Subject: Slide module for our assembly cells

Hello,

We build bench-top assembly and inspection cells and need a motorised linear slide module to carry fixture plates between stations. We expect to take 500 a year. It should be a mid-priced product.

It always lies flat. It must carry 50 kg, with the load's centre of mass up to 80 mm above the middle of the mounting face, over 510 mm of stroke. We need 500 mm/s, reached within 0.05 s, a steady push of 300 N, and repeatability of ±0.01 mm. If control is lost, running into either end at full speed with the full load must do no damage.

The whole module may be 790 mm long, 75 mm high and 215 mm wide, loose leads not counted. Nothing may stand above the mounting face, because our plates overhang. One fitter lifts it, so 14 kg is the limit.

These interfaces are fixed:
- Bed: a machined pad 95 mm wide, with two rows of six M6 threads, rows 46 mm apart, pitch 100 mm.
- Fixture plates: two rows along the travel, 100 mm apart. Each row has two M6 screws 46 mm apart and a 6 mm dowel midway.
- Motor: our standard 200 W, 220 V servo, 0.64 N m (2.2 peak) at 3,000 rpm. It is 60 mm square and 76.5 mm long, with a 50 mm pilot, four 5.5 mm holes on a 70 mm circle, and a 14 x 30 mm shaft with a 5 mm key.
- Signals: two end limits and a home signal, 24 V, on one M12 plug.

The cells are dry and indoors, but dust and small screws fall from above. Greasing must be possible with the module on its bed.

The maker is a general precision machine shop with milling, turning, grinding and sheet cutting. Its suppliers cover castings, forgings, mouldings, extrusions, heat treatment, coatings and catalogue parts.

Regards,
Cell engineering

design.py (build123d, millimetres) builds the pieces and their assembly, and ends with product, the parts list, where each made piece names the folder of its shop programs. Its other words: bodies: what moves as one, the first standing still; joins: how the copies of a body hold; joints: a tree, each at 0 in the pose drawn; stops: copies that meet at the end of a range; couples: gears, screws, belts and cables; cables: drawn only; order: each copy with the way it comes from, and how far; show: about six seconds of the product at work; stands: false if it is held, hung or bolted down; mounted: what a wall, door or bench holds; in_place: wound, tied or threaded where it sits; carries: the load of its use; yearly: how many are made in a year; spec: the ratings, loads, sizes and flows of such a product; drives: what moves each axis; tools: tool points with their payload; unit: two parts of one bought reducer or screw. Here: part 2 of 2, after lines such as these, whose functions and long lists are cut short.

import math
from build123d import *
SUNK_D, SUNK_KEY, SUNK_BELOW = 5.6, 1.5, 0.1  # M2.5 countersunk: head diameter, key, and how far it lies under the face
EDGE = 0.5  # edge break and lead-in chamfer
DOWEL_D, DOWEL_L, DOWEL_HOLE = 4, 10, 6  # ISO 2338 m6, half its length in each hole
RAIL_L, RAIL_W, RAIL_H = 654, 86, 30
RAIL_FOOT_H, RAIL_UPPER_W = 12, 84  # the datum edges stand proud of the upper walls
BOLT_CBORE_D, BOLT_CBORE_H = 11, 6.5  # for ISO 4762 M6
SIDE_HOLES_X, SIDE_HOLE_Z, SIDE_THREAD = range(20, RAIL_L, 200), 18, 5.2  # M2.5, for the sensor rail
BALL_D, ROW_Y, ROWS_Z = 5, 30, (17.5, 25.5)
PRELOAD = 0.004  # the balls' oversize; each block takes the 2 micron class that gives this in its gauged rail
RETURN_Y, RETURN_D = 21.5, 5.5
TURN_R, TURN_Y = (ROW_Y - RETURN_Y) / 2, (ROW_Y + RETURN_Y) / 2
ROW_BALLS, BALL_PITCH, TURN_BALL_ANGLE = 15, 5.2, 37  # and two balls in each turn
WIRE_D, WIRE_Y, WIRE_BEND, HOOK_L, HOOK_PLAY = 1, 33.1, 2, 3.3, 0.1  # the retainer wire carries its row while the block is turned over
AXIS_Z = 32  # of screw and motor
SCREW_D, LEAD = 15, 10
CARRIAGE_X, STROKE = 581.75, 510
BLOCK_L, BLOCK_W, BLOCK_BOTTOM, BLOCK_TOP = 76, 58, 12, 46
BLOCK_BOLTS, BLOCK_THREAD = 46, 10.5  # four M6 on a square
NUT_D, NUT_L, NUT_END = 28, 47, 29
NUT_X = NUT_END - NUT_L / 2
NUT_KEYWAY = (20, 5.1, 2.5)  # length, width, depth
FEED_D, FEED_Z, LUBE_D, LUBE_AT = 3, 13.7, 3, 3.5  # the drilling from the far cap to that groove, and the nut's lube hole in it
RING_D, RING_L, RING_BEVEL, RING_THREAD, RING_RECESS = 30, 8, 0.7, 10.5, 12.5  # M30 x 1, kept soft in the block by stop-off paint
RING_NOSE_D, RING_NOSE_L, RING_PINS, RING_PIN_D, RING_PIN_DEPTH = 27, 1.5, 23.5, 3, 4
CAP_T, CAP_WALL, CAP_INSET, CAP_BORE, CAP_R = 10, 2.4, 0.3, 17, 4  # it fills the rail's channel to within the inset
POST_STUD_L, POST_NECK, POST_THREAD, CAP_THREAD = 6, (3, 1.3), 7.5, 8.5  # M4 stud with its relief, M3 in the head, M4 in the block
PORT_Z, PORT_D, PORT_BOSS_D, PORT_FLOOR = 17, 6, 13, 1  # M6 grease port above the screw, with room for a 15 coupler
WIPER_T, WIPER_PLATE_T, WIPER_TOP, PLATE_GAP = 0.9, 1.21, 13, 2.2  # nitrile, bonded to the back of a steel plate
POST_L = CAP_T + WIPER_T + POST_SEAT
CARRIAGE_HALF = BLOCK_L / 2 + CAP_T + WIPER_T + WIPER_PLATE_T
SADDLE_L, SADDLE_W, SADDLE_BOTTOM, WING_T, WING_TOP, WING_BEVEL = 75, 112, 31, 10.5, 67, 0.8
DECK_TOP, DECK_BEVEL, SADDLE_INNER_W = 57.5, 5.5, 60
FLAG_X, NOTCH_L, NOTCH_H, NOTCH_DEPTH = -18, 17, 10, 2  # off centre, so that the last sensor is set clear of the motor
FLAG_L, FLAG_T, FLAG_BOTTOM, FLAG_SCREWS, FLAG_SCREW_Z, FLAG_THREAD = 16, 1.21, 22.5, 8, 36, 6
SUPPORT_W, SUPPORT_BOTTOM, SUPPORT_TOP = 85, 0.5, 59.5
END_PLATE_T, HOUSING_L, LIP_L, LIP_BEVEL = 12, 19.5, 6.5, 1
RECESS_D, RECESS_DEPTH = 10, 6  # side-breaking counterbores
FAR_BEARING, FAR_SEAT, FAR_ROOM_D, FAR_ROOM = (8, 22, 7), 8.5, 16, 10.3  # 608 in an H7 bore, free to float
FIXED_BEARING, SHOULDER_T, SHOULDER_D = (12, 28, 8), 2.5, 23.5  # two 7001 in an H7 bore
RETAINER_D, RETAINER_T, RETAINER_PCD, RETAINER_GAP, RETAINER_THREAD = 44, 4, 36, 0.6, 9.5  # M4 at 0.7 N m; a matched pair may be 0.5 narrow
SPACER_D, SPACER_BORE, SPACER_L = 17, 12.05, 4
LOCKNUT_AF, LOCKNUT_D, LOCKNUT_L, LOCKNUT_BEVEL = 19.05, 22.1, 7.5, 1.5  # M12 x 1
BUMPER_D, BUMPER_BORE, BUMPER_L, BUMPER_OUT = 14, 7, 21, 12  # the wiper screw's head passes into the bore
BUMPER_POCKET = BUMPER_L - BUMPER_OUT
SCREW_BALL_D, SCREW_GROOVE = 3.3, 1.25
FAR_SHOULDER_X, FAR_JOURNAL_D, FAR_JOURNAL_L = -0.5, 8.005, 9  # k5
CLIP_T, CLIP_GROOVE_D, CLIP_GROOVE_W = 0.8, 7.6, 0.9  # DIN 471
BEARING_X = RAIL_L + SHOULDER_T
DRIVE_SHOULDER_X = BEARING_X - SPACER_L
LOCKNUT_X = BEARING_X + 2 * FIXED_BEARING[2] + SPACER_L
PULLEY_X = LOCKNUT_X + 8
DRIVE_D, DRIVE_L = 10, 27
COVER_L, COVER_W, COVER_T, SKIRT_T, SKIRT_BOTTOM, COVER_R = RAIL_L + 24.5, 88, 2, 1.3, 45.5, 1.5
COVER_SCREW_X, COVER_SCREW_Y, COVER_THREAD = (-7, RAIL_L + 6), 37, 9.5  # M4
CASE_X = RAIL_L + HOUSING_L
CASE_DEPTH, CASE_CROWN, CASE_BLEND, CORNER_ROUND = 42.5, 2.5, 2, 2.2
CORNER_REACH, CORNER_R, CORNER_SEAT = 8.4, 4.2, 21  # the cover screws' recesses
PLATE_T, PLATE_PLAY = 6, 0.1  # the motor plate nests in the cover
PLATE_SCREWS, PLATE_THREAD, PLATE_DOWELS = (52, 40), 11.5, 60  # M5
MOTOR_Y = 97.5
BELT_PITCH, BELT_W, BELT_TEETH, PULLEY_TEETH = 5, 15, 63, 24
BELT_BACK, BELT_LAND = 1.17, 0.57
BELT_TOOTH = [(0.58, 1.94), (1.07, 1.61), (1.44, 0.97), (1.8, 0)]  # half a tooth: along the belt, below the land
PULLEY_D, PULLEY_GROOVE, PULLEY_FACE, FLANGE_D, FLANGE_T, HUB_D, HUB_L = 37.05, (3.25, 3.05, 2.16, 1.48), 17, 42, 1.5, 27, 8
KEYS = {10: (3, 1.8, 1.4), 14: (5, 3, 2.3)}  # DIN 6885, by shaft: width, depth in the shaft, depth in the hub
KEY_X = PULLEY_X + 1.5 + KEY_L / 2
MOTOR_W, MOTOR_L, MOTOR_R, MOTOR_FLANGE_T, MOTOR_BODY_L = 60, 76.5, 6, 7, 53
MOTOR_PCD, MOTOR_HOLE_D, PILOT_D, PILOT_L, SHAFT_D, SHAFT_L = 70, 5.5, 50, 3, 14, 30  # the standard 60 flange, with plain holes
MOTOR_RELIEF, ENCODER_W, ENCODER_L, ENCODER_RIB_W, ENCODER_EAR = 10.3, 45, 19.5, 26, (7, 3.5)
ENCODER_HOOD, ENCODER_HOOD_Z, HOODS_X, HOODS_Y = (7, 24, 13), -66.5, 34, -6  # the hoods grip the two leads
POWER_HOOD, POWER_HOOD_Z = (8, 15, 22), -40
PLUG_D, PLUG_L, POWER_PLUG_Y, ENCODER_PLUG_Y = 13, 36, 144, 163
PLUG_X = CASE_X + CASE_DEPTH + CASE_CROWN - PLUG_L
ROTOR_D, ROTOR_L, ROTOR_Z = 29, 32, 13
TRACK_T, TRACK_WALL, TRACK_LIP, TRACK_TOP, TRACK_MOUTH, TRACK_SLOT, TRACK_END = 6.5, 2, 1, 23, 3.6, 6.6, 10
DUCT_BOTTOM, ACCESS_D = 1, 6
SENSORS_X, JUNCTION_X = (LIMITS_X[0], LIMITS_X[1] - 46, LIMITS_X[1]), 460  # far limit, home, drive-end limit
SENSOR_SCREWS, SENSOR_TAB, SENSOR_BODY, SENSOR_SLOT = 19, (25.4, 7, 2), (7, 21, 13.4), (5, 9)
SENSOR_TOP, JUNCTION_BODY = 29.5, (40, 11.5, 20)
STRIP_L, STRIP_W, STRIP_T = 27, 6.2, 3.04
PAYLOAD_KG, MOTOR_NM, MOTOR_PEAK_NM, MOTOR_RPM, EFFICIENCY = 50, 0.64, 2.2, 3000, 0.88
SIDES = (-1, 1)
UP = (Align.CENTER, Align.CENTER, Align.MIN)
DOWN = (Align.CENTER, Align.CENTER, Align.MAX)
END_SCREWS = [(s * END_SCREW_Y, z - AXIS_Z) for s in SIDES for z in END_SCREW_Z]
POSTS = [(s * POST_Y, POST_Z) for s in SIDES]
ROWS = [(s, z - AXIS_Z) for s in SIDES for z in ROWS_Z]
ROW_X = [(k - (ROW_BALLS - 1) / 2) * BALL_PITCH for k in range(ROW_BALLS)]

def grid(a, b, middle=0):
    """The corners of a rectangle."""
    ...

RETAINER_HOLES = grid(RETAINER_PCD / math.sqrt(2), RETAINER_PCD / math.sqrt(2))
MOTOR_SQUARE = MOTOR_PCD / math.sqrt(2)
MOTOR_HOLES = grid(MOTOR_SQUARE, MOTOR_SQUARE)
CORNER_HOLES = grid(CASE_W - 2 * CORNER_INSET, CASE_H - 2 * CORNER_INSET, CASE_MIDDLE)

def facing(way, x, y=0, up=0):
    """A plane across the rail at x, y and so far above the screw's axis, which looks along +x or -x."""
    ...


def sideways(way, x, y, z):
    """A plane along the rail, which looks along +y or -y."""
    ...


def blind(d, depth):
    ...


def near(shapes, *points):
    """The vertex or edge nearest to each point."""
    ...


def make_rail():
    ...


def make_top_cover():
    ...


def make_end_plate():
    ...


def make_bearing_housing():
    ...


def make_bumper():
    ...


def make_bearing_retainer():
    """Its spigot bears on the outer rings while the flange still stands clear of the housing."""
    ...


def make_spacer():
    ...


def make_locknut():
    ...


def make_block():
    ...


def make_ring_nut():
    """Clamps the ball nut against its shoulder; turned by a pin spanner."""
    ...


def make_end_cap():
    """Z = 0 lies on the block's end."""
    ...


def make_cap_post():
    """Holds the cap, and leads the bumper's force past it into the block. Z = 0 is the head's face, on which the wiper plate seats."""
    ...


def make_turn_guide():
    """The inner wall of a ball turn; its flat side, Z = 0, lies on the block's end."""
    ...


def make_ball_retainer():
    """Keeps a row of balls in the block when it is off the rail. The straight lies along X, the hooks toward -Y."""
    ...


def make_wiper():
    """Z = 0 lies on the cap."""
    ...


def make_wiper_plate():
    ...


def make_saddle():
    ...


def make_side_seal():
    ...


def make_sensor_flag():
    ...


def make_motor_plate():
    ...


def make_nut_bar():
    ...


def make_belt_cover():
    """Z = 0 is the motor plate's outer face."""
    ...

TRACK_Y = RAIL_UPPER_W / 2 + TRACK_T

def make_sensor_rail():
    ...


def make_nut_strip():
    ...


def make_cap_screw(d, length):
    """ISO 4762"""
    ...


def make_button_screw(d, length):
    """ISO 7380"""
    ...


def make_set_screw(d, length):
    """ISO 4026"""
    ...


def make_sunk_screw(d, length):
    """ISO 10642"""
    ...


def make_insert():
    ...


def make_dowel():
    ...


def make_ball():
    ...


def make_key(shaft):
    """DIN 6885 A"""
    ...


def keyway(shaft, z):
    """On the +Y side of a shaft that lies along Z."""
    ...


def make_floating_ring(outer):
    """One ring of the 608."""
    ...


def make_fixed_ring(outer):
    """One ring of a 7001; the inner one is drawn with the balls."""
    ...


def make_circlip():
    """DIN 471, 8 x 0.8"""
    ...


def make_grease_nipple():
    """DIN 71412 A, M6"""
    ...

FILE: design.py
def make_ball_screw():
    """Z is the distance along the rail. The groove runs out at the far end, where the nut is wound on."""
    far, journal = FAR_JOURNAL_D / 2, FIXED_BEARING[0] / 2
    clip = FAR_SHOULDER_X - FAR_BEARING[2]
    turn = Helix(LEAD, LEAD, (SCREW_D + SCREW_BALL_D) / 2 - SCREW_GROOVE)
    with BuildPart() as groove:
        with BuildSketch(Plane(origin=turn @ 0, z_dir=turn % 0)):
            Circle(SCREW_BALL_D / 2)
        sweep(path=turn, is_frenet=True)
    with BuildPart() as screw:
        with BuildSketch(Plane.XZ) as half:
            Polygon((0, FAR_SHOULDER_X - FAR_JOURNAL_L), (far, FAR_SHOULDER_X - FAR_JOURNAL_L), (far, clip - CLIP_GROOVE_W), (CLIP_GROOVE_D / 2, clip - CLIP_GROOVE_W),
                    (CLIP_GROOVE_D / 2, clip), (far, clip), (far, FAR_SHOULDER_X), (SCREW_D / 2, FAR_SHOULDER_X), (SCREW_D / 2, DRIVE_SHOULDER_X),
                    (journal, DRIVE_SHOULDER_X), (journal, PULLEY_X), (DRIVE_D / 2, PULLEY_X), (DRIVE_D / 2, PULLEY_X + DRIVE_L), (0, PULLEY_X + DRIVE_L), align=None)
            chamfer(near(half.vertices(), (far, FAR_SHOULDER_X - FAR_JOURNAL_L), (journal, PULLEY_X), (DRIVE_D / 2, PULLEY_X + DRIVE_L)), 0.3)
            chamfer(near(half.vertices(), (SCREW_D / 2, FAR_SHOULDER_X)), 1.5)
        revolve(axis=Axis.Z)
        keyway(DRIVE_D, KEY_X)
        with Locations(*[Location((0, 0, z), (0, 0, 45)) for z in range(-LEAD // 2, RAIL_L - 2 * LEAD, LEAD)]):
            add(groove.part, mode=Mode.SUBTRACT)
    return screw.part


def make_ball_nut():
    length, width, depth = NUT_KEYWAY
    with BuildPart() as nut:
        Cylinder(NUT_D / 2 - 0.01, NUT_L)
        chamfer(nut.edges().filter_by(GeomType.CIRCLE), 0.8)
        Hole(SCREW_D / 2 + 0.2)
        with BuildSketch(Plane.YZ.offset(depth - NUT_D / 2)):
            SlotOverall(length, width, rotation=90)
        extrude(amount=-depth, mode=Mode.SUBTRACT)
        with Locations(sideways(1, 0, NUT_D / 2, LUBE_AT - NUT_L / 2)):
            blind(LUBE_D, NUT_D / 2)
    return nut.part


def make_pulley(bore, phase, flanged):
    """The hub's end is Z = 0, the keyway faces +Y; phase turns the teeth."""
    opening, bottom, depth, corner = PULLEY_GROOVE
    width, _, hub_depth = KEYS[bore]
    flange = FLANGE_T if flanged else 0
    with BuildSketch() as groove:
        Polygon((0.3, opening / 2), (-depth, bottom / 2), (-depth, -bottom / 2), (0.3, -opening / 2), align=None)
        fillet(groove.vertices().sort_by(Axis.X)[:2], corner)
    with BuildPart() as pulley:
        Cylinder(HUB_D / 2, HUB_L, align=UP)
        if flanged:
            with Locations((0, 0, HUB_L), (0, 0, HUB_L + FLANGE_T + PULLEY_FACE)):
                Cylinder(FLANGE_D / 2, FLANGE_T, align=UP)
        with BuildSketch(Plane.XY.offset(HUB_L + flange)):
            Circle(PULLEY_D / 2)
            with PolarLocations(PULLEY_D / 2, PULLEY_TEETH, phase):
                add(groove.sketch, mode=Mode.SUBTRACT)
        extrude(amount=PULLEY_FACE + 2 * (FLANGE_T - flange))
        with BuildSketch():
            Circle(bore / 2)
            Rectangle(width, bore / 2 + hub_depth, align=(Align.CENTER, Align.MIN))
        extrude(amount=HUB_L + PULLEY_FACE + 2 * FLANGE_T, mode=Mode.SUBTRACT)
        with Locations(sideways(1, 0, HUB_D / 2, HUB_L / 2), Plane(origin=(-HUB_D / 2, 0, HUB_L / 2), z_dir=(-1, 0, 0))):
            blind(4, HUB_D / 2)
    return pulley.part


def make_belt():
    r = PULLEY_TEETH * BELT_PITCH / (2 * math.pi)

    def spot(s, out):
        """The point that lies s along the pitch line, clockwise from the top of the screw's pulley, and so far outside it."""
        lap, s = divmod(s, MOTOR_Y + math.pi * r)
        angle = max(s - MOTOR_Y, 0) / r
        x, y = min(s, MOTOR_Y) + (r + out) * math.sin(angle), (r + out) * math.cos(angle)
        return (MOTOR_Y - x, -y) if lap else (x, y)

    tooth = [(-u, -BELT_LAND - h) for u, h in reversed(BELT_TOOTH)] + [(u, -BELT_LAND - h) for u, h in BELT_TOOTH]
    with BuildPart() as belt:
        with BuildSketch():
            with Locations((MOTOR_Y / 2, 0)):
                SlotCenterToCenter(MOTOR_Y, 2 * (r + BELT_BACK))
            Polygon(*[spot((k + 0.5) * BELT_PITCH + u, h) for k in range(BELT_TEETH) for u, h in tooth][::-1], align=None, mode=Mode.SUBTRACT)
        extrude(amount=BELT_W / 2, both=True)
    return belt.part


def make_motor():
    """The flange's face is Z = 0; the connectors lie on the +X side."""
    half, cap, rib = MOTOR_W / 2, ENCODER_W / 2, ENCODER_RIB_W / 2
    ear_w, ear_t = ENCODER_EAR
    cap_front = ENCODER_L - MOTOR_L
    with BuildPart() as motor:
        with BuildSketch():
            RectangleRounded(MOTOR_W, MOTOR_W, MOTOR_R)
            with Locations(*MOTOR_HOLES):
                Circle(MOTOR_HOLE_D / 2, mode=Mode.SUBTRACT)
        extrude(amount=-MOTOR_FLANGE_T)
        Cylinder(PILOT_D / 2, PILOT_L, align=UP)
        chamfer(motor.faces().sort_by(Axis.Z)[-1].edges(), EDGE)
        with BuildSketch(Plane.XY.offset(-MOTOR_FLANGE_T)):  # stator housing, relieved at the corners
            Rectangle(MOTOR_W, MOTOR_W)
            with Locations(*grid(MOTOR_W, MOTOR_W)):
                RectangleRounded(2 * MOTOR_RELIEF, 2 * MOTOR_RELIEF, 5, mode=Mode.SUBTRACT)
        extrude(amount=MOTOR_FLANGE_T - MOTOR_BODY_L)
        with BuildSketch(Plane.XY.offset(-MOTOR_L)) as back:  # encoder cap
            RectangleRounded(ENCODER_W, ENCODER_W, 2.5)
            Rectangle(ENCODER_RIB_W, MOTOR_W)
            Rectangle(half, ENCODER_RIB_W, align=(Align.MIN, Align.CENTER))
            fillet(near(back.vertices(), *grid(2 * rib, 2 * cap), (cap, -rib)), 2.5)
        extrude(amount=MOTOR_L - MOTOR_BODY_L)
        with BuildSketch(Plane.XY.offset(cap_front)):  # rear shield
            Rectangle(MOTOR_W, MOTOR_W - 2 * MOTOR_RELIEF)
        extrude(amount=MOTOR_L - MOTOR_BODY_L - ENCODER_L)
        with Locations(*[(x, y, cap_front) for x, y in grid(2 * rib + ear_w, half + cap - 1)]):  # the cap's ears and their screws
            Box(ear_w, half - cap + 1, ear_t, align=DOWN)
            Cylinder(3, MOTOR_L - MOTOR_BODY_L - ENCODER_L, align=UP)
        with BuildSketch(Plane.XY.offset(-MOTOR_L)) as base:  # base of the encoder socket
            Polygon((cap - 1, -5), (half + 2.3, -5), (half + 2.3, 23.3), (half - 1.3, 23.3), (half - 1.3, 19), (cap - 1, 19), align=None)
            chamfer(near(base.vertices(), (half - 1.3, 23.3)), 1)
        extrude(amount=24)
        with Locations((half + 3, 20.5, ENCODER_HOOD_Z - 1.5)):  # lug for the hood's latch
            Box(2.5, 4.5, 10)
        for hood, z in ((ENCODER_HOOD, ENCODER_HOOD_Z), (POWER_HOOD, POWER_HOOD_Z)):
            with Locations((HOODS_X, HOODS_Y, z)):
                Box(*hood, align=(Align.CENTER, Align.MIN, Align.CENTER))
        with Locations((0, 0, PILOT_L)):
            blind(SHAFT_D + 0.1, PILOT_L + MOTOR_BODY_L)
        with Locations((0, 0, 1 - ROTOR_Z)):
            blind(ROTOR_D + 1, ROTOR_L + 2)
    return motor.part


def make_motor_shaft():
    with BuildPart() as shaft:
        with Locations((0, 0, SHAFT_L)):
            Cylinder(SHAFT_D / 2, SHAFT_L + MOTOR_BODY_L - 0.1, align=DOWN)
        chamfer(shaft.edges().sort_by(Axis.Z)[-1], EDGE)
        with Locations((0, 0, -ROTOR_Z)):
            Cylinder(ROTOR_D / 2, ROTOR_L, align=DOWN)
        keyway(SHAFT_D, KEY_X - CASE_X)
    return shaft.part


def make_lead_plug(pins):
    """A keyed round plug; the lead enters at Z = 0, through a moulded relief."""
    with BuildPart() as plug:
        with BuildSketch(Plane.XZ):
            Polygon((0, 0), (4, 0), (5.7, 10), (5.7, PLUG_L - 13), (PLUG_D / 2, PLUG_L - 12), (PLUG_D / 2, PLUG_L), (0, PLUG_L), align=None)
        revolve(axis=Axis.Z)
        with Locations((0, 0, PLUG_L)):
            blind(PLUG_D - 2.5, 8)
            with Locations((0, PLUG_D / 2 - 1.3)):
                Box(1.5, 1.6, 8, align=DOWN)
        with Locations((0, 0, PLUG_L - 8)):
            with PolarLocations(3.2, pins, 180 / pins):
                Cylinder(0.4, 6, align=UP)
    return plug.part


def sensor_tab():
    with BuildPart() as tab:
        with BuildSketch():
            SlotOverall(*SENSOR_TAB[:2])
            with GridLocations(SENSOR_SCREWS, 0, 2, 1):
                Circle(1.6, mode=Mode.SUBTRACT)
        extrude(amount=SENSOR_TAB[2])
    return tab.part


def make_sensor():
    """Z = 0 lies on the sensor rail; the slot opens toward +Y."""
    top = SENSOR_TOP - SIDE_HOLE_Z
    with BuildPart() as sensor:
        add(sensor_tab())
        with Locations((0, top, 0)):
            Box(*SENSOR_BODY, align=(Align.CENTER, Align.MAX, Align.MIN))
        with Locations((0, top, SENSOR_BODY[2] / 2)):
            Box(SENSOR_BODY[0], SENSOR_SLOT[1], SENSOR_SLOT[0], align=(Align.CENTER, Align.MAX, Align.CENTER), mode=Mode.SUBTRACT)
    return sensor.part


def make_junction():
    """Joins the three sensor leads to one M12 plug, which faces away from the rail."""
    length, height, depth = JUNCTION_BODY
    middle = -SENSOR_TAB[1] / 2 - height / 2 + 1
    with BuildPart() as box:
        add(sensor_tab())
        with BuildSketch(Plane.XY.offset(SENSOR_TAB[2])):
            with Locations((0, middle - 1)):
                RectangleRounded(length, height + 1, 2)
        extrude(amount=depth - SENSOR_TAB[2])
        Box(SENSOR_BODY[0], 2 * SENSOR_TAB[1], SENSOR_TAB[2] + 4, align=(Align.CENTER, Align.MAX, Align.MIN))
        with Locations((0, middle - 1, depth)):
            Cylinder(6, 12, align=UP)
            with Locations((0, 0, 12)):
                blind(9.5, 9)
                with Locations((0, 4.7)):
                    Box(1.2, 1.2, 9, align=DOWN)
            with Locations((0, 0, 3)):
                with PolarLocations(2.75, 8, 22.5):
                    Cylinder(0.4, 6, align=UP)
    return box.part


def ball_places(s, z):
    """One circuit: the loaded row, the return row, and the turns at the far and the drive end."""
    out, aside = (TURN_R * f(math.radians(TURN_BALL_ANGLE)) for f in (math.cos, math.sin))
    turns = [(way * (BLOCK_L / 2 + out), TURN_Y + t * aside) for way in SIDES for t in SIDES]
    return [Pos(CARRIAGE_X + x, s * y, z) for x, y in [(x, ROW_Y) for x in ROW_X] + [(x, RETURN_Y) for x in ROW_X] + turns]


def on(way, x, y=0, up=0):
    return Location(facing(way, x, y, up))


def beside(way, x, y, z):
    return Location(sideways(way, x, y, z))


if __name__ == "__main__":
    ball, dowel, guide, wire, cap, wiper, wiper_plate = make_ball(), make_dowel(), make_turn_guide(), make_ball_retainer(), make_end_cap(), make_wiper(), make_wiper_plate()
    seal, bumper, spacer, sensor, strip = make_side_seal(), make_bumper(), make_spacer(), make_sensor(), make_nut_strip()
    fixed_inner, fixed_outer = make_fixed_ring(False), make_fixed_ring(True)
    sunk, m2_5x20, m3x6, m4x12, m6x14 = make_sunk_screw(2.5, 6), make_cap_screw(2.5, 20), make_cap_screw(3, 6), make_cap_screw(4, 12), make_cap_screw(6, 14)
    m5x16, m5x18, m5x25 = make_cap_screw(5, 16), make_cap_screw(5, 18), make_cap_screw(5, 25)
    b3x6, b3x8, b4x10 = make_button_screw(3, 6), make_button_screw(3, 8), make_button_screw(4, 10)
    grub, post, insert, nut_bar = make_set_screw(4, 4), make_cap_post(), make_insert(), make_nut_bar()
    carriage, ends = Pos(CARRIAGE_X, 0, 0), [(-1, 0), (1, RAIL_L)]
    cap_out, flag_y = BLOCK_L / 2 + CAP_T, SADDLE_W / 2 - NOTCH_DEPTH
    bearings_x, clamps_x = (BEARING_X, BEARING_X + FIXED_BEARING[2]), (*SENSORS_X, JUNCTION_X)
    shafts, hub_x = [(0, DRIVE_D), (MOTOR_Y, SHAFT_D)], PULLEY_X + HUB_L / 2
    assembly = Compound(children=[
        make_rail(),  # Rail-1
        make_top_cover(),  # Top cover-1
        *[Pos(x, s * COVER_SCREW_Y, SUPPORT_TOP + COVER_T) * b4x10 for x in COVER_SCREW_X for s in SIDES],  # Cover screw
        on(-1, 0) * make_end_plate(),  # End plate-1
        *[on(-1, RECESS_DEPTH - END_PLATE_T, y, up) * m5x16 for y, up in END_SCREWS],  # End plate screw
        on(1, RAIL_L) * make_bearing_housing(),  # Bearing housing-1
        *[on(1, CASE_X - RECESS_DEPTH, y, up) * m5x25 for y, up in END_SCREWS],  # Housing screw
        *[on(1, CASE_X - DOWEL_L / 2, s * PLATE_DOWELS / 2) * dowel for s in SIDES],  # Dowel
        *[on(-way, x + way * BUMPER_POCKET, y, up) * bumper for way, x in ends for y, up in POSTS],  # Bumper

        on(1, 0) * make_ball_screw(),  # Ball screw-1
        on(-1, FAR_SHOULDER_X) * make_floating_ring(False),  # Floating bearing inner-1
        on(-1, FAR_SHOULDER_X) * make_floating_ring(True),  # Floating bearing outer-1
        on(-1, FAR_SHOULDER_X - FAR_BEARING[2] - 0.05) * make_circlip(),  # Circlip-1
        *[on(1, x) * fixed_inner for x in bearings_x],  # Fixed bearing inner
        *[on(1, x) * fixed_outer for x in bearings_x],  # Fixed bearing outer
        *[on(1, x - SPACER_L) * spacer for x in (BEARING_X, LOCKNUT_X)],  # Spacer
        on(1, CASE_X + RETAINER_GAP) * make_bearing_retainer(),  # Bearing retainer-1
        *[on(1, CASE_X + RETAINER_GAP + RETAINER_T, y, up) * m4x12 for y, up in RETAINER_HOLES],  # Retainer screw
        on(1, LOCKNUT_X) * make_locknut(),  # Locknut-1
        Pos(LOCKNUT_X + LOCKNUT_L / 2, 0, AXIS_Z + FIXED_BEARING[0] / 2 + 4) * grub,  # Locknut set screw-1

        carriage * make_block(),  # Block-1
        on(1, CARRIAGE_X + NUT_X) * make_ball_nut(),  # Ball nut-1
        on(1, CARRIAGE_X + NUT_END) * make_ring_nut(),  # Ring nut-1
        beside(-1, CARRIAGE_X + NUT_X, NUT_KEYWAY[2] - NUT_D / 2 - 16, AXIS_Z) * make_set_screw(5, 16),  # Nut set screw-1
        *[place * ball for s in SIDES for z in ROWS_Z for place in ball_places(s, z)],  # Ball
        *[on(way, CARRIAGE_X + way * BLOCK_L / 2, s * TURN_Y, up) * guide for way in SIDES for s, up in ROWS],  # Turn guide
        *[on(way, CARRIAGE_X + way * BLOCK_L / 2) * cap for way in SIDES],  # End cap
        *[on(way, CARRIAGE_X + way * cap_out, 0, PORT_Z) * insert for way in SIDES],  # Port insert
        *[on(way, CARRIAGE_X + way * (cap_out + WIPER_T), y, up) * post for way in SIDES for y, up in POSTS],  # Cap post
        *[Location((CARRIAGE_X, s * WIRE_Y, z), (0, 0, 90 - 90 * s)) * wire for s in SIDES for z in ROWS_Z],  # Ball retainer
        *[on(way, CARRIAGE_X + way * cap_out) * wiper for way in SIDES],  # Wiper
        *[on(way, CARRIAGE_X + way * (cap_out + WIPER_T)) * wiper_plate for way in SIDES],  # Wiper plate
        *[on(way, CARRIAGE_X + way * CARRIAGE_HALF, y, up) * b3x8 for way in SIDES for y, up in POSTS],  # Wiper screw
        on(-1, CARRIAGE_X - cap_out, 0, PORT_Z) * make_grease_nipple(),  # Grease nipple-1
        on(1, CARRIAGE_X + cap_out, 0, PORT_Z) * make_set_screw(6, 6),  # Grease plug-1
        carriage * make_saddle(),  # Saddle-1
        *[Pos(CARRIAGE_X + x, y, DECK_TOP - BOLT_CBORE_H) * m6x14 for x, y in grid(BLOCK_BOLTS, BLOCK_BOLTS)],  # Saddle screw
        *[Location((CARRIAGE_X, 0, 0), (0, 0, turn)) * seal for turn in (0, 180)],  # Side seal
        beside(1, CARRIAGE_X + FLAG_X, flag_y, FLAG_SCREW_Z) * make_sensor_flag(),  # Sensor flag-1
        *[beside(1, CARRIAGE_X + FLAG_X + s * FLAG_SCREWS / 2, flag_y + FLAG_T, FLAG_SCREW_Z) * b3x6 for s in SIDES],  # Flag screw

        on(1, CASE_X) * make_motor_plate(),  # Motor plate-1
        *[on(1, CASE_X + PLATE_T, y, up) * m5x16 for y, up in grid(*PLATE_SCREWS)],  # Motor plate screw
        on(1, CASE_X, MOTOR_Y) * make_motor(),  # Servo motor-1
        on(1, CASE_X, MOTOR_Y) * make_motor_shaft(),  # Motor shaft-1
        on(1, PLUG_X, POWER_PLUG_Y, PLUG_D / 2 - AXIS_Z) * make_lead_plug(4),  # Power plug-1
        on(1, PLUG_X, ENCODER_PLUG_Y, PLUG_D / 2 - AXIS_Z) * make_lead_plug(15),  # Encoder plug-1
        *[on(-1, CASE_X - MOTOR_FLANGE_T, MOTOR_Y + y, up) * m5x18 for y, up in MOTOR_HOLES],  # Motor screw
        *[on(1, CASE_X + PLATE_T, MOTOR_Y, s * MOTOR_SQUARE / 2) * nut_bar for s in SIDES],  # Nut bar
        Pos(KEY_X, 0, AXIS_Z + DRIVE_D / 2 - KEYS[DRIVE_D][1]) * make_key(DRIVE_D),  # Screw key-1
        Pos(KEY_X, MOTOR_Y, AXIS_Z + SHAFT_D / 2 - KEYS[SHAFT_D][1]) * make_key(SHAFT_D),  # Motor key-1
        on(1, PULLEY_X) * make_pulley(DRIVE_D, 180 / PULLEY_TEETH, True),  # Screw pulley-1
        on(1, PULLEY_X, MOTOR_Y) * make_pulley(SHAFT_D, 0, False),  # Motor pulley-1
        *[Pos(hub_x, y, AXIS_Z + d / 2 - KEYS[d][1] + KEYS[d][0] + 4) * grub for y, d in shafts],  # Pulley set screw
        *[beside(-1, hub_x, y - d / 2 - 4, AXIS_Z) * grub for y, d in shafts],  # Pulley set screw
        on(1, PULLEY_X + HUB_L + FLANGE_T + PULLEY_FACE / 2) * make_belt(),  # Timing belt-1
        on(1, CASE_X) * make_belt_cover(),  # Belt cover-1
        *[on(1, CASE_X + CORNER_SEAT, y, up) * m2_5x20 for y, up in CORNER_HOLES],  # Belt cover screw

        make_sensor_rail(),  # Sensor rail-1
        *[beside(1, x, RAIL_UPPER_W / 2 + TRACK_WALL - SUNK_BELOW, SIDE_HOLE_Z) * sunk for x in SIDE_HOLES_X],  # Sensor rail screw
        *[beside(1, x, TRACK_Y - TRACK_LIP - STRIP_T, SIDE_HOLE_Z) * strip for x in clamps_x],  # Nut strip
        *[beside(1, x, TRACK_Y, SIDE_HOLE_Z) * sensor for x in SENSORS_X],  # Sensor
        beside(1, JUNCTION_X, TRACK_Y, SIDE_HOLE_Z) * make_junction(),  # Sensor junction-1
        *[beside(1, x + s * SENSOR_SCREWS / 2, TRACK_Y + SENSOR_TAB[2], SIDE_HOLE_Z) * m3x6 for x in clamps_x for s in SIDES],  # Sensor screw
    ])


# ---------------------------------------------------------------- product

def made(folder, material, finish, **more):
    return {"folder": folder, "material": material, "finish": finish, **more}


def bought(name, material, finish, grams, **more):
    return {"bought": name, "material": material, "finish": finish, "grams": grams, **more}


def standard(name):
    return {"bought": name, "finish": "stainless steel"}


def thread(male, d, pitch, start, end):
    return {"male": male, "d": d, "pitch": pitch, "from": list(start), "to": list(end)}


def pulley_threads(bore):
    return [thread(False, 4, 0.7, (0, bore / 2 + KEYS[bore][2], HUB_L / 2), (0, HUB_D / 2, HUB_L / 2)),
            thread(False, 4, 0.7, (-bore / 2, 0, HUB_L / 2), (-HUB_D / 2, 0, HUB_L / 2))]


def copies(name, last, first=1):
    return [f"{name}-{k}" for k in range(first, last + 1)]


def put(names, way, travel):
    return {"put": [names] if isinstance(names, str) else names, "from": way, "travel": travel}


def lead(d, *points):
    return {"d": d, "finish": "black rubber", "through": [["frame", list(at), way] for at, way in points]}


def load_balls(s):
    """Fills the two circuits of one side, which lies upward: through the open tracks and down the turns into the return holes, then the tracks."""
    def turn(way, start):
        angles = [start, *(a for a in range(-60, 91, 30) if a > start)]
        return [(way * (BLOCK_L / 2 + TURN_R * math.cos(a)), TURN_Y + TURN_R * math.sin(a)) for a in map(math.radians, angles)] + [(way * (BLOCK_L / 2 - 2), ROW_Y)]

    ways = [(2 * ROW_BALLS + 2, turn(1, -TURN_BALL_ANGLE)), (2 * ROW_BALLS + 3, turn(1, TURN_BALL_ANGLE)),
            *[(ROW_BALLS + k, [(ROW_X[k], RETURN_Y), *turn(-1, -90)]) for k in reversed(range(ROW_BALLS))],
            (2 * ROW_BALLS, turn(-1, -TURN_BALL_ANGLE)), (2 * ROW_BALLS + 1, turn(-1, TURN_BALL_ANGLE)),
            *[(k, [(x, ROW_Y)]) for k, x in enumerate(ROW_X)]]
    steps = []
    for place, points in ways:
        points = [*points, (points[-1][0], ROW_Y + 3 * BALL_D)]
        steps.append({"put": [f"Ball-{c * CIRCUIT_BALLS + place + 1}" for c in (s + 1, s + 2)],
                      "path": [[round(b[0] - a[0], 3), round(s * (b[1] - a[1]), 3), 0] for a, b in zip(points, points[1:])]})
    return steps


CIRCUIT_BALLS = 2 * ROW_BALLS + 4
ALUMINIUM, ANODISED = "aluminium 6061-T6", "clear anodised aluminium"
BALL_SCREW = "rolled ball screw 15 x 10, C7, with cylindrical nut 28 x 47 (keyway, lube hole, preloaded by ball size, no axial play) and machined ends, 6.4 kN"
SERVO = "AC servo motor, 60 frame, 220 V 200 W, 1.4 A, 0.64 N m, 3000 rpm, with 2500-line encoder and 300 mm leads, IP65"
ANGULAR = "angular contact ball bearing 7001, 12 x 28 x 8, sealed, matched back to back"
FAR, DRIVE, MOTOR_SIDE, NEAR_SIDE, ABOVE, BELOW = [-1, 0, 0], [1, 0, 0], [0, 1, 0], [0, -1, 0], [0, 0, 1], [0, 0, -1]
TRAVEL = [BUMPER_OUT + CARRIAGE_HALF - CARRIAGE_X, RAIL_L - BUMPER_OUT - CARRIAGE_HALF - CARRIAGE_X]
HOODS_AT = (MOTOR_Y + HOODS_X, AXIS_Z + HOODS_Y)
SENSOR_HALF, JUNCTION_HALF = SENSOR_BODY[0] / 2, JUNCTION_BODY[0] / 2
LEAD_Y, LEAD_Z, DUCT_Y, DUCT_Z = TRACK_Y + 5, 11, TRACK_Y - 1.7, DUCT_BOTTOM + 3.5
NEWTONS_PER_NM = 2000 * math.pi * EFFICIENCY / LEAD

product = {
    "name": "Linear slide module 86 x 654, folded motor",
    "yearly": 500,
    "pieces": {
        "Rail": made("rail", "bearing steel 100Cr6", "ground steel"),
        "Top cover": made("top_cover", "aluminium 6063-T6", ANODISED),
        "End plate": made("end_plate", ALUMINIUM, ANODISED),
        "Bearing housing": made("bearing_housing", ALUMINIUM, ANODISED),
        "Bumper": made("bumper", "TPU", "black rubber"),
        "Bearing retainer": made("bearing_retainer", "steel C45", "blackened steel"),
        "Spacer": made("spacer", "steel C45", "blackened steel"),
        "Locknut": made("locknut", "steel C45", "blackened steel"),
        "Block": made("block", "case-hardening steel 16MnCr5", "ground steel"),

        "Ring nut": made("ring_nut", "steel C45", "blackened steel",
                         threads=[thread(True, RING_D, 1, (0, 0, RING_NOSE_L), (0, 0, RING_L))]),
        "End cap": made("end_cap", "acetal (POM)", "light grey plastic"),
        "Cap post": made("cap_post", "steel C45", "blackened steel",
                         threads=[thread(False, 3, 0.5, (0, 0, 0), (0, 0, -POST_THREAD)),
                                  thread(True, 4, 0.7, (0, 0, -POST_L - POST_NECK[1]), (0, 0, -POST_L - POST_STUD_L))]),
        "Turn guide": made("turn_guide", "acetal (POM)", "white plastic"),
        "Ball retainer": made("ball_retainer", "stainless spring steel 301", "stainless steel", flexible=True),
        "Wiper": made("wiper", "rubber NBR", "black rubber"),
        "Wiper plate": made("wiper_plate", "stainless steel 304", "stainless steel"),
        "Saddle": made("saddle", ALUMINIUM, ANODISED),
        "Side seal": made("side_seal", "rubber NBR", "light grey rubber"),
        "Sensor flag": made("sensor_flag", "stainless steel 304", "stainless steel"),
        "Motor plate": made("motor_plate", ALUMINIUM, ANODISED),
        "Nut bar": made("nut_bar", "mild steel S235", "zinc steel"),
        "Belt cover": made("belt_cover", ALUMINIUM, ANODISED),
        "Sensor rail": made("sensor_rail", "aluminium 6063-T6", ANODISED),
        "Nut strip": made("nut_strip", "mild steel S235", "zinc steel"),

        "Ball screw": bought(BALL_SCREW, "bearing steel", "bright steel", 908,
                             threads=[thread(True, FIXED_BEARING[0], 1, (0, 0, LOCKNUT_X - 1.5), (0, 0, PULLEY_X))]),
        "Ball nut": bought(BALL_SCREW, "bearing steel", "grey steel", 150),
        "Ball": {"bought": f"BALL {BALL_D + PRELOAD:g}"},
        "Fixed bearing inner": bought(ANGULAR, "bearing steel", "bright steel", 10),
        "Fixed bearing outer": bought(ANGULAR, "bearing steel", "bright steel", 11),
        "Floating bearing inner": {"bought": "BEARING 608"},
        "Floating bearing outer": {"bought": "BEARING 608"},
        "Circlip": bought("shaft circlip DIN 471 8 x 0.8, groove 7.6 x 0.9", "spring steel", "blackened spring steel", 0.2, flexible=True),
        "Grease nipple": bought("grease nipple M6, DIN 71412 A, straight", "zinc steel", "zinc steel", 3.1, threads=[thread(True, PORT_D, 1, (0, 0, -5.5), (0, 0, 0))]),
        "Port insert": {"bought": "INSERT M6x7"},
        "Servo motor": bought(SERVO, "aluminium", "light grey paint", 950),
        "Motor shaft": bought(SERVO, "steel", "bright steel", 230),
        "Power plug": bought("motor power plug, keyed, 4 pins, 250 V 10 A", "PA66", "black plastic", 10),
        "Encoder plug": bought("encoder plug, keyed, 15 pins, shielded, 30 V 1 A", "PA66", "black plastic", 10),
        "Screw pulley": bought("timing pulley HTD 5M, 24 teeth, 15 mm belt, bore 10, keyway", "aluminium 6061", "aluminium", 61, threads=pulley_threads(DRIVE_D)),
        "Motor pulley": bought("timing pulley HTD 5M, 24 teeth, 15 mm belt, no flanges, bore 14, keyway", "aluminium 6061", "aluminium", 52, threads=pulley_threads(SHAFT_D)),
        "Timing belt": bought("timing belt round-tooth 5 mm, 15 wide, endless, 315 long, 63 teeth", "rubber", "black rubber", 16, flexible=True),
        "Screw key": bought("parallel key DIN6885 A 3 x 3 x 16, steel C45", "steel C45", "bright steel", 1.1),
        "Motor key": bought("parallel key DIN6885 A 5 x 5 x 16, steel C45", "steel C45", "bright steel", 2.9),
        "Dowel": {"bought": "ISO2338 4x10"},
        "Sensor": bought("slotted optical sensor, 5 mm slot, 24 V 35 mA, NPN, with a plug-in lead", "PBT", "black plastic", 6),
        "Sensor junction": bought("moulded sensor junction, three leads to an M12 A plug, 8 pins, 30 V 2 A", "TPU", "black plastic", 20),

        # The ring nut, the cap posts, the set screws and all screws inside the rail go in with medium thread lock.
        "Cover screw": standard("ISO7380 M4x10"),
        "End plate screw": standard("ISO4762 M5x16"),
        "Housing screw": standard("ISO4762 M5x25"),
        "Retainer screw": standard("ISO4762 M4x12"),
        "Locknut set screw": bought("set screw M4 x 4 with a brass tip", "stainless steel 304", "stainless steel", 0.3, threads=[thread(True, 4, 0.7, (0, 0, -4), (0, 0, 0))]),
        "Nut set screw": standard("ISO4026 M5x16"),
        "Wiper screw": standard("ISO7380 M3x8"),
        "Grease plug": standard("ISO4026 M6x6"),
        "Saddle screw": standard("ISO4762 M6x14"),
        "Flag screw": standard("ISO7380 M3x6"),
        "Motor plate screw": standard("ISO4762 M5x16"),
        "Motor screw": standard("ISO4762 M5x18"),
        "Pulley set screw": standard("ISO4026 M4x4"),
        "Belt cover screw": standard("ISO4762 M2.5x20"),
        "Sensor rail screw": standard("ISO10642 M2.5x6"),
        "Sensor screw": standard("ISO4762 M3x6"),
    },
    "bodies": {
        "frame": ["Rail-1"],
        "carriage": ["Block-1", "Ball nut-1", "Ring nut-1", "Nut set screw-1", *copies("Ball", 4 * CIRCUIT_BALLS), *copies("Turn guide", 8), *copies("End cap", 2),
                     *copies("Port insert", 2), *copies("Ball retainer", 4), *copies("Wiper", 2), *copies("Wiper plate", 2), *copies("Cap post", 4), *copies("Wiper screw", 4),
                     "Grease nipple-1", "Grease plug-1", "Saddle-1", *copies("Saddle screw", 4), *copies("Side seal", 2), "Sensor flag-1", *copies("Flag screw", 2)],
        "screw": ["Ball screw-1", "Floating bearing inner-1", "Circlip-1", *copies("Fixed bearing inner", 2), *copies("Spacer", 2), "Locknut-1",
                  "Locknut set screw-1", "Screw key-1", "Screw pulley-1", "Pulley set screw-1", "Pulley set screw-3"],
        "rotor": ["Motor shaft-1", "Motor key-1", "Motor pulley-1", "Pulley set screw-2", "Pulley set screw-4"],
    },
    "joins": [
        ["Floating bearing inner-1", "Ball screw-1", "press"],
        *[[pin, "Bearing housing-1", "press"] for pin in copies("Dowel", 2)],
        *[[bumper, "End plate-1", "press"] for bumper in copies("Bumper", 2)],
        *[[bumper, "Bearing housing-1", "press"] for bumper in copies("Bumper", 4, 3)],
        *[[f"Wiper-{k}", f"Wiper plate-{k}", "overmould"] for k in (1, 2)],
        *[[f"End cap-{k}", f"Port insert-{k}", "overmould"] for k in (1, 2)],
        *[[seal, "Saddle-1", "glue"] for seal in copies("Side seal", 2)],
    ],
    "joints": [
        {"name": "travel", "type": "slide", "on": "frame", "moves": "carriage", "at": [CARRIAGE_X, 0, AXIS_Z], "axis": DRIVE, "range": TRAVEL},
        {"name": "screw", "type": "hinge", "on": "frame", "moves": "screw", "at": [BEARING_X + FIXED_BEARING[2], 0, AXIS_Z], "axis": DRIVE},
        {"name": "motor", "type": "hinge", "on": "frame", "moves": "rotor", "at": [CASE_X, MOTOR_Y, AXIS_Z], "axis": DRIVE},
    ],
    "stops": [{"joint": "travel", "at": at, "between": [f"Wiper plate-{k}", f"Bumper-{2 * k}"]} for k, at in enumerate(TRAVEL, 1)],
    "couples": [
        {"follows": "screw", "drive": "travel", "ratio": -360 / LEAD, "between": ["Ball screw-1", "Ball nut-1"], "unit": True},
        {"follows": "motor", "drive": "screw", "ratio": 1, "between": ["Motor pulley-1", "Screw pulley-1"], "belt": "Timing belt-1"},
    ],
    "drives": [{"joint": "travel", "by": ["Servo motor-1", "Motor shaft-1"], "rated": round(MOTOR_NM * NEWTONS_PER_NM, -1),
                "peak": round(MOTOR_PEAK_NM * NEWTONS_PER_NM, -1), "speed": MOTOR_RPM / 60 * LEAD, "brake": False}],
    "tools": [{"on": "Saddle-1", "at": [CARRIAGE_X, 0, WING_TOP], "payload_kg": PAYLOAD_KG}],
    # Supplies, all from the user's cabinet, which is left out with its three cables; they end at the module's three plugs:
    #   servo drive output, 3 x 220 V, 1.4 A and 4.8 A peak, with earth: power plug, 4 x 0.75 mm2 lead, motor windings and frame;
    #   the drive's 5 V, 0.2 A: encoder plug, shielded lead, encoder (position, index and commutation back to the drive);
    #   24 V, 0.1 A: M12 plug of the junction, three leads, the two limit sensors (normally closed) and the home sensor, each to a drive input.
    # The drive limits the motor's current and trips on overload; the 24 V rail is fused at 1 A in the cabinet.
    # The stop button in the cabinet removes the drive's torque through two channels. There is no brake: the stage lies flat.
    "cables": [
        lead(6, ((CASE_X + POWER_HOOD_Z + POWER_HOOD[2] / 2, HOODS_AT[0], HOODS_AT[1] + 5), DRIVE), ((PLUG_X, POWER_PLUG_Y, PLUG_D / 2), DRIVE)),
        lead(6, ((CASE_X + ENCODER_HOOD_Z, *HOODS_AT), BELOW), ((CASE_X + ENCODER_HOOD_Z + 22, HOODS_AT[0] + 11, 5), [0.87, 0.5, 0]),
             ((PLUG_X, ENCODER_PLUG_Y, PLUG_D / 2), DRIVE)),
        lead(3, ((SENSORS_X[0] + SENSOR_HALF, LEAD_Y, LEAD_Z), DRIVE), ((SENSORS_X[0] + 45, DUCT_Y, DUCT_Z), DRIVE),
             ((JUNCTION_X - 60, DUCT_Y, DUCT_Z), DRIVE), ((JUNCTION_X - JUNCTION_HALF, LEAD_Y, LEAD_Z), DRIVE)),
        lead(3, ((SENSORS_X[1] - SENSOR_HALF, LEAD_Y + 5, LEAD_Z), FAR), ((JUNCTION_X + JUNCTION_HALF, LEAD_Y + 5, LEAD_Z), FAR)),
        lead(3, ((SENSORS_X[2] - SENSOR_HALF, LEAD_Y, LEAD_Z), FAR), ((SENSORS_X[1] + 8, DUCT_Y, DUCT_Z), FAR),
             ((SENSORS_X[1] - 8, DUCT_Y, DUCT_Z), FAR), ((JUNCTION_X + JUNCTION_HALF, LEAD_Y, LEAD_Z), FAR)),
    ],
    "order": [
        # Caps and wipers leave their moulds with the inserts in them; here they are two steps
        {"group": "far cap", "steps": [{"put": ["End cap-1"]}, put("Port insert-1", FAR, 10), put(copies("Turn guide", 4), DRIVE, 15)]},
        {"group": "drive cap", "steps": [{"put": ["End cap-2"]}, put("Port insert-2", DRIVE, 10), put(copies("Turn guide", 8, 5), FAR, 15)]},
        {"group": "far wiper", "steps": [{"put": ["Wiper-1"]}, put("Wiper plate-1", FAR, 10)]},
        {"group": "drive wiper", "steps": [{"put": ["Wiper-2"]}, put("Wiper plate-2", DRIVE, 10)]},
        {"group": "carriage", "steps": [
            {"put": ["Block-1"]},
            put("@far cap", FAR, 20), put(copies("Cap post", 2), FAR, 25), put("Grease nipple-1", FAR, 20),
            put(["Ball screw-1", "Ball nut-1"], DRIVE, RAIL_L),
            put("Nut set screw-1", NEAR_SIDE, 25),
            put("Ring nut-1", DRIVE, 110),
            put("@drive cap", DRIVE, 100), put(copies("Cap post", 4, 3), DRIVE, 25), put("Grease plug-1", DRIVE, 20),
            # Block and rail are gauged first, for the balls' class. One side is filled and wired before the block is turned over.
            *load_balls(-1), put(copies("Ball retainer", 2), NEAR_SIDE, 15),
            *load_balls(1), put(copies("Ball retainer", 4, 3), MOTOR_SIDE, 15)]},
        {"group": "end plate", "steps": [{"put": ["End plate-1"]}, put(copies("Bumper", 2), DRIVE, 20)]},
        {"group": "housing", "steps": [{"put": ["Bearing housing-1"]}, put(copies("Bumper", 4, 3), FAR, 20), put(copies("Dowel", 2), DRIVE, 15)]},
        {"group": "saddle", "steps": [{"put": ["Saddle-1"]}, put(copies("Side seal", 2), BELOW, 15), put("Sensor flag-1", MOTOR_SIDE, 15),
                                      put(copies("Flag screw", 2), MOTOR_SIDE, 15)]},
        {"group": "sensor rail", "steps": [{"put": ["Sensor rail-1"]}, put("Nut strip-1", FAR, 80), put("Nut strip-4", DRIVE, 200),
                                           put("Nut strip-2", DRIVE, 140), put("Nut strip-3", DRIVE, 90)]},
        {"group": "motor", "steps": [{"put": ["Servo motor-1", "Motor shaft-1"]}, put("Motor key-1", ABOVE, 10), put("Motor pulley-1", DRIVE, 35),
                                     put("Pulley set screw-2", ABOVE, 15), put("Pulley set screw-4", NEAR_SIDE, 15)]},
        {"put": ["Rail-1"]},
        put("@carriage", DRIVE, RAIL_L + 20),
        # The wipers enter the rail with their lips trailing, and its tracks centre them while their screws are tightened.
        put("@far wiper", FAR, 550), put(copies("Wiper screw", 2), FAR, 30),
        put("@drive wiper", DRIVE, 90), put(copies("Wiper screw", 4, 3), DRIVE, 30),
        # Each support hangs on two loose screws until the screw has centred it, with the carriage at that end; then all four are tightened.
        put("@housing", DRIVE, 80), put(["Housing screw-1", "Housing screw-4"], DRIVE, 35),
        put("Spacer-1", DRIVE, 70),
        put(["Fixed bearing inner-1", "Fixed bearing outer-1"], DRIVE, 70), put(["Fixed bearing inner-2", "Fixed bearing outer-2"], DRIVE, 60),
        put("Bearing retainer-1", DRIVE, 50), put(copies("Retainer screw", 4), DRIVE, 20),
        put("Spacer-2", DRIVE, 50), put("Locknut-1", DRIVE, 45), put("Locknut set screw-1", ABOVE, 15),
        put(["Housing screw-2", "Housing screw-3"], DRIVE, 35),
        put(["Floating bearing inner-1", "Floating bearing outer-1"], FAR, 20), put("Circlip-1", FAR, 10),
        put("@end plate", FAR, 30), put(["End plate screw-1", "End plate screw-4"], FAR, 30), put(["End plate screw-2", "End plate screw-3"], FAR, 30),
        put("@sensor rail", MOTOR_SIDE, 20), put(copies("Sensor rail screw", 4), MOTOR_SIDE, 15),
        put([*copies("Sensor", 3), "Sensor junction-1"], MOTOR_SIDE, 20), put(copies("Sensor screw", 8), MOTOR_SIDE, 30),
        put("@saddle", ABOVE, 40), put(copies("Saddle screw", 4), ABOVE, 25),
        put("Motor plate-1", DRIVE, 50), put(copies("Motor plate screw", 4), DRIVE, 25),
        put("Screw key-1", ABOVE, 10), put("Screw pulley-1", DRIVE, 35), put("Pulley set screw-1", ABOVE, 15), put("Pulley set screw-3", NEAR_SIDE, 15),
        # The loose belt is hung on the screw's pulley, and the motor's pulley enters it through the plate.
        {"put": ["Timing belt-1"], "in_place": "wound"},
        put("@motor", FAR, 45),
        # The motor is pulled outward with 150 N to tension the belt while its screws are tightened.
        put(copies("Nut bar", 2), DRIVE, 40), put(copies("Motor screw", 4), FAR, 20),
        put(["Power plug-1", "Encoder plug-1"], ABOVE, 20),  # they come on the motor's leads
        put("Belt cover-1", DRIVE, 50), put(copies("Belt cover screw", 4), DRIVE, 45),
        put("Top cover-1", ABOVE, 30), put(copies("Cover screw", 4), ABOVE, 15),
    ],
    "show": [{"move": {"travel": -500}, "seconds": 1.6}, {"move": {"travel": -380}, "seconds": 0.8}, {"move": {"travel": -260}, "seconds": 0.8},
             {"move": {"travel": -140}, "seconds": 0.8}, {"move": {"travel": -320}, "seconds": 0.9}, {"move": {"travel": 0}, "seconds": 1.2}],
    "carries": [{"on": ["Saddle-1"], "newtons": 10 * PAYLOAD_KG}],
    "spec": {"grams": 12400, "size": [END_PLATE_T + CASE_X + CASE_DEPTH + CASE_CROWN, None, WING_TOP], "volts": 220, "watts": 200,
             "mates": [["Saddle-1", "M6"], ["Motor plate-1", "PCD 70"]]},
    "stands": False,
    "mounted": ["Rail-1"],
}
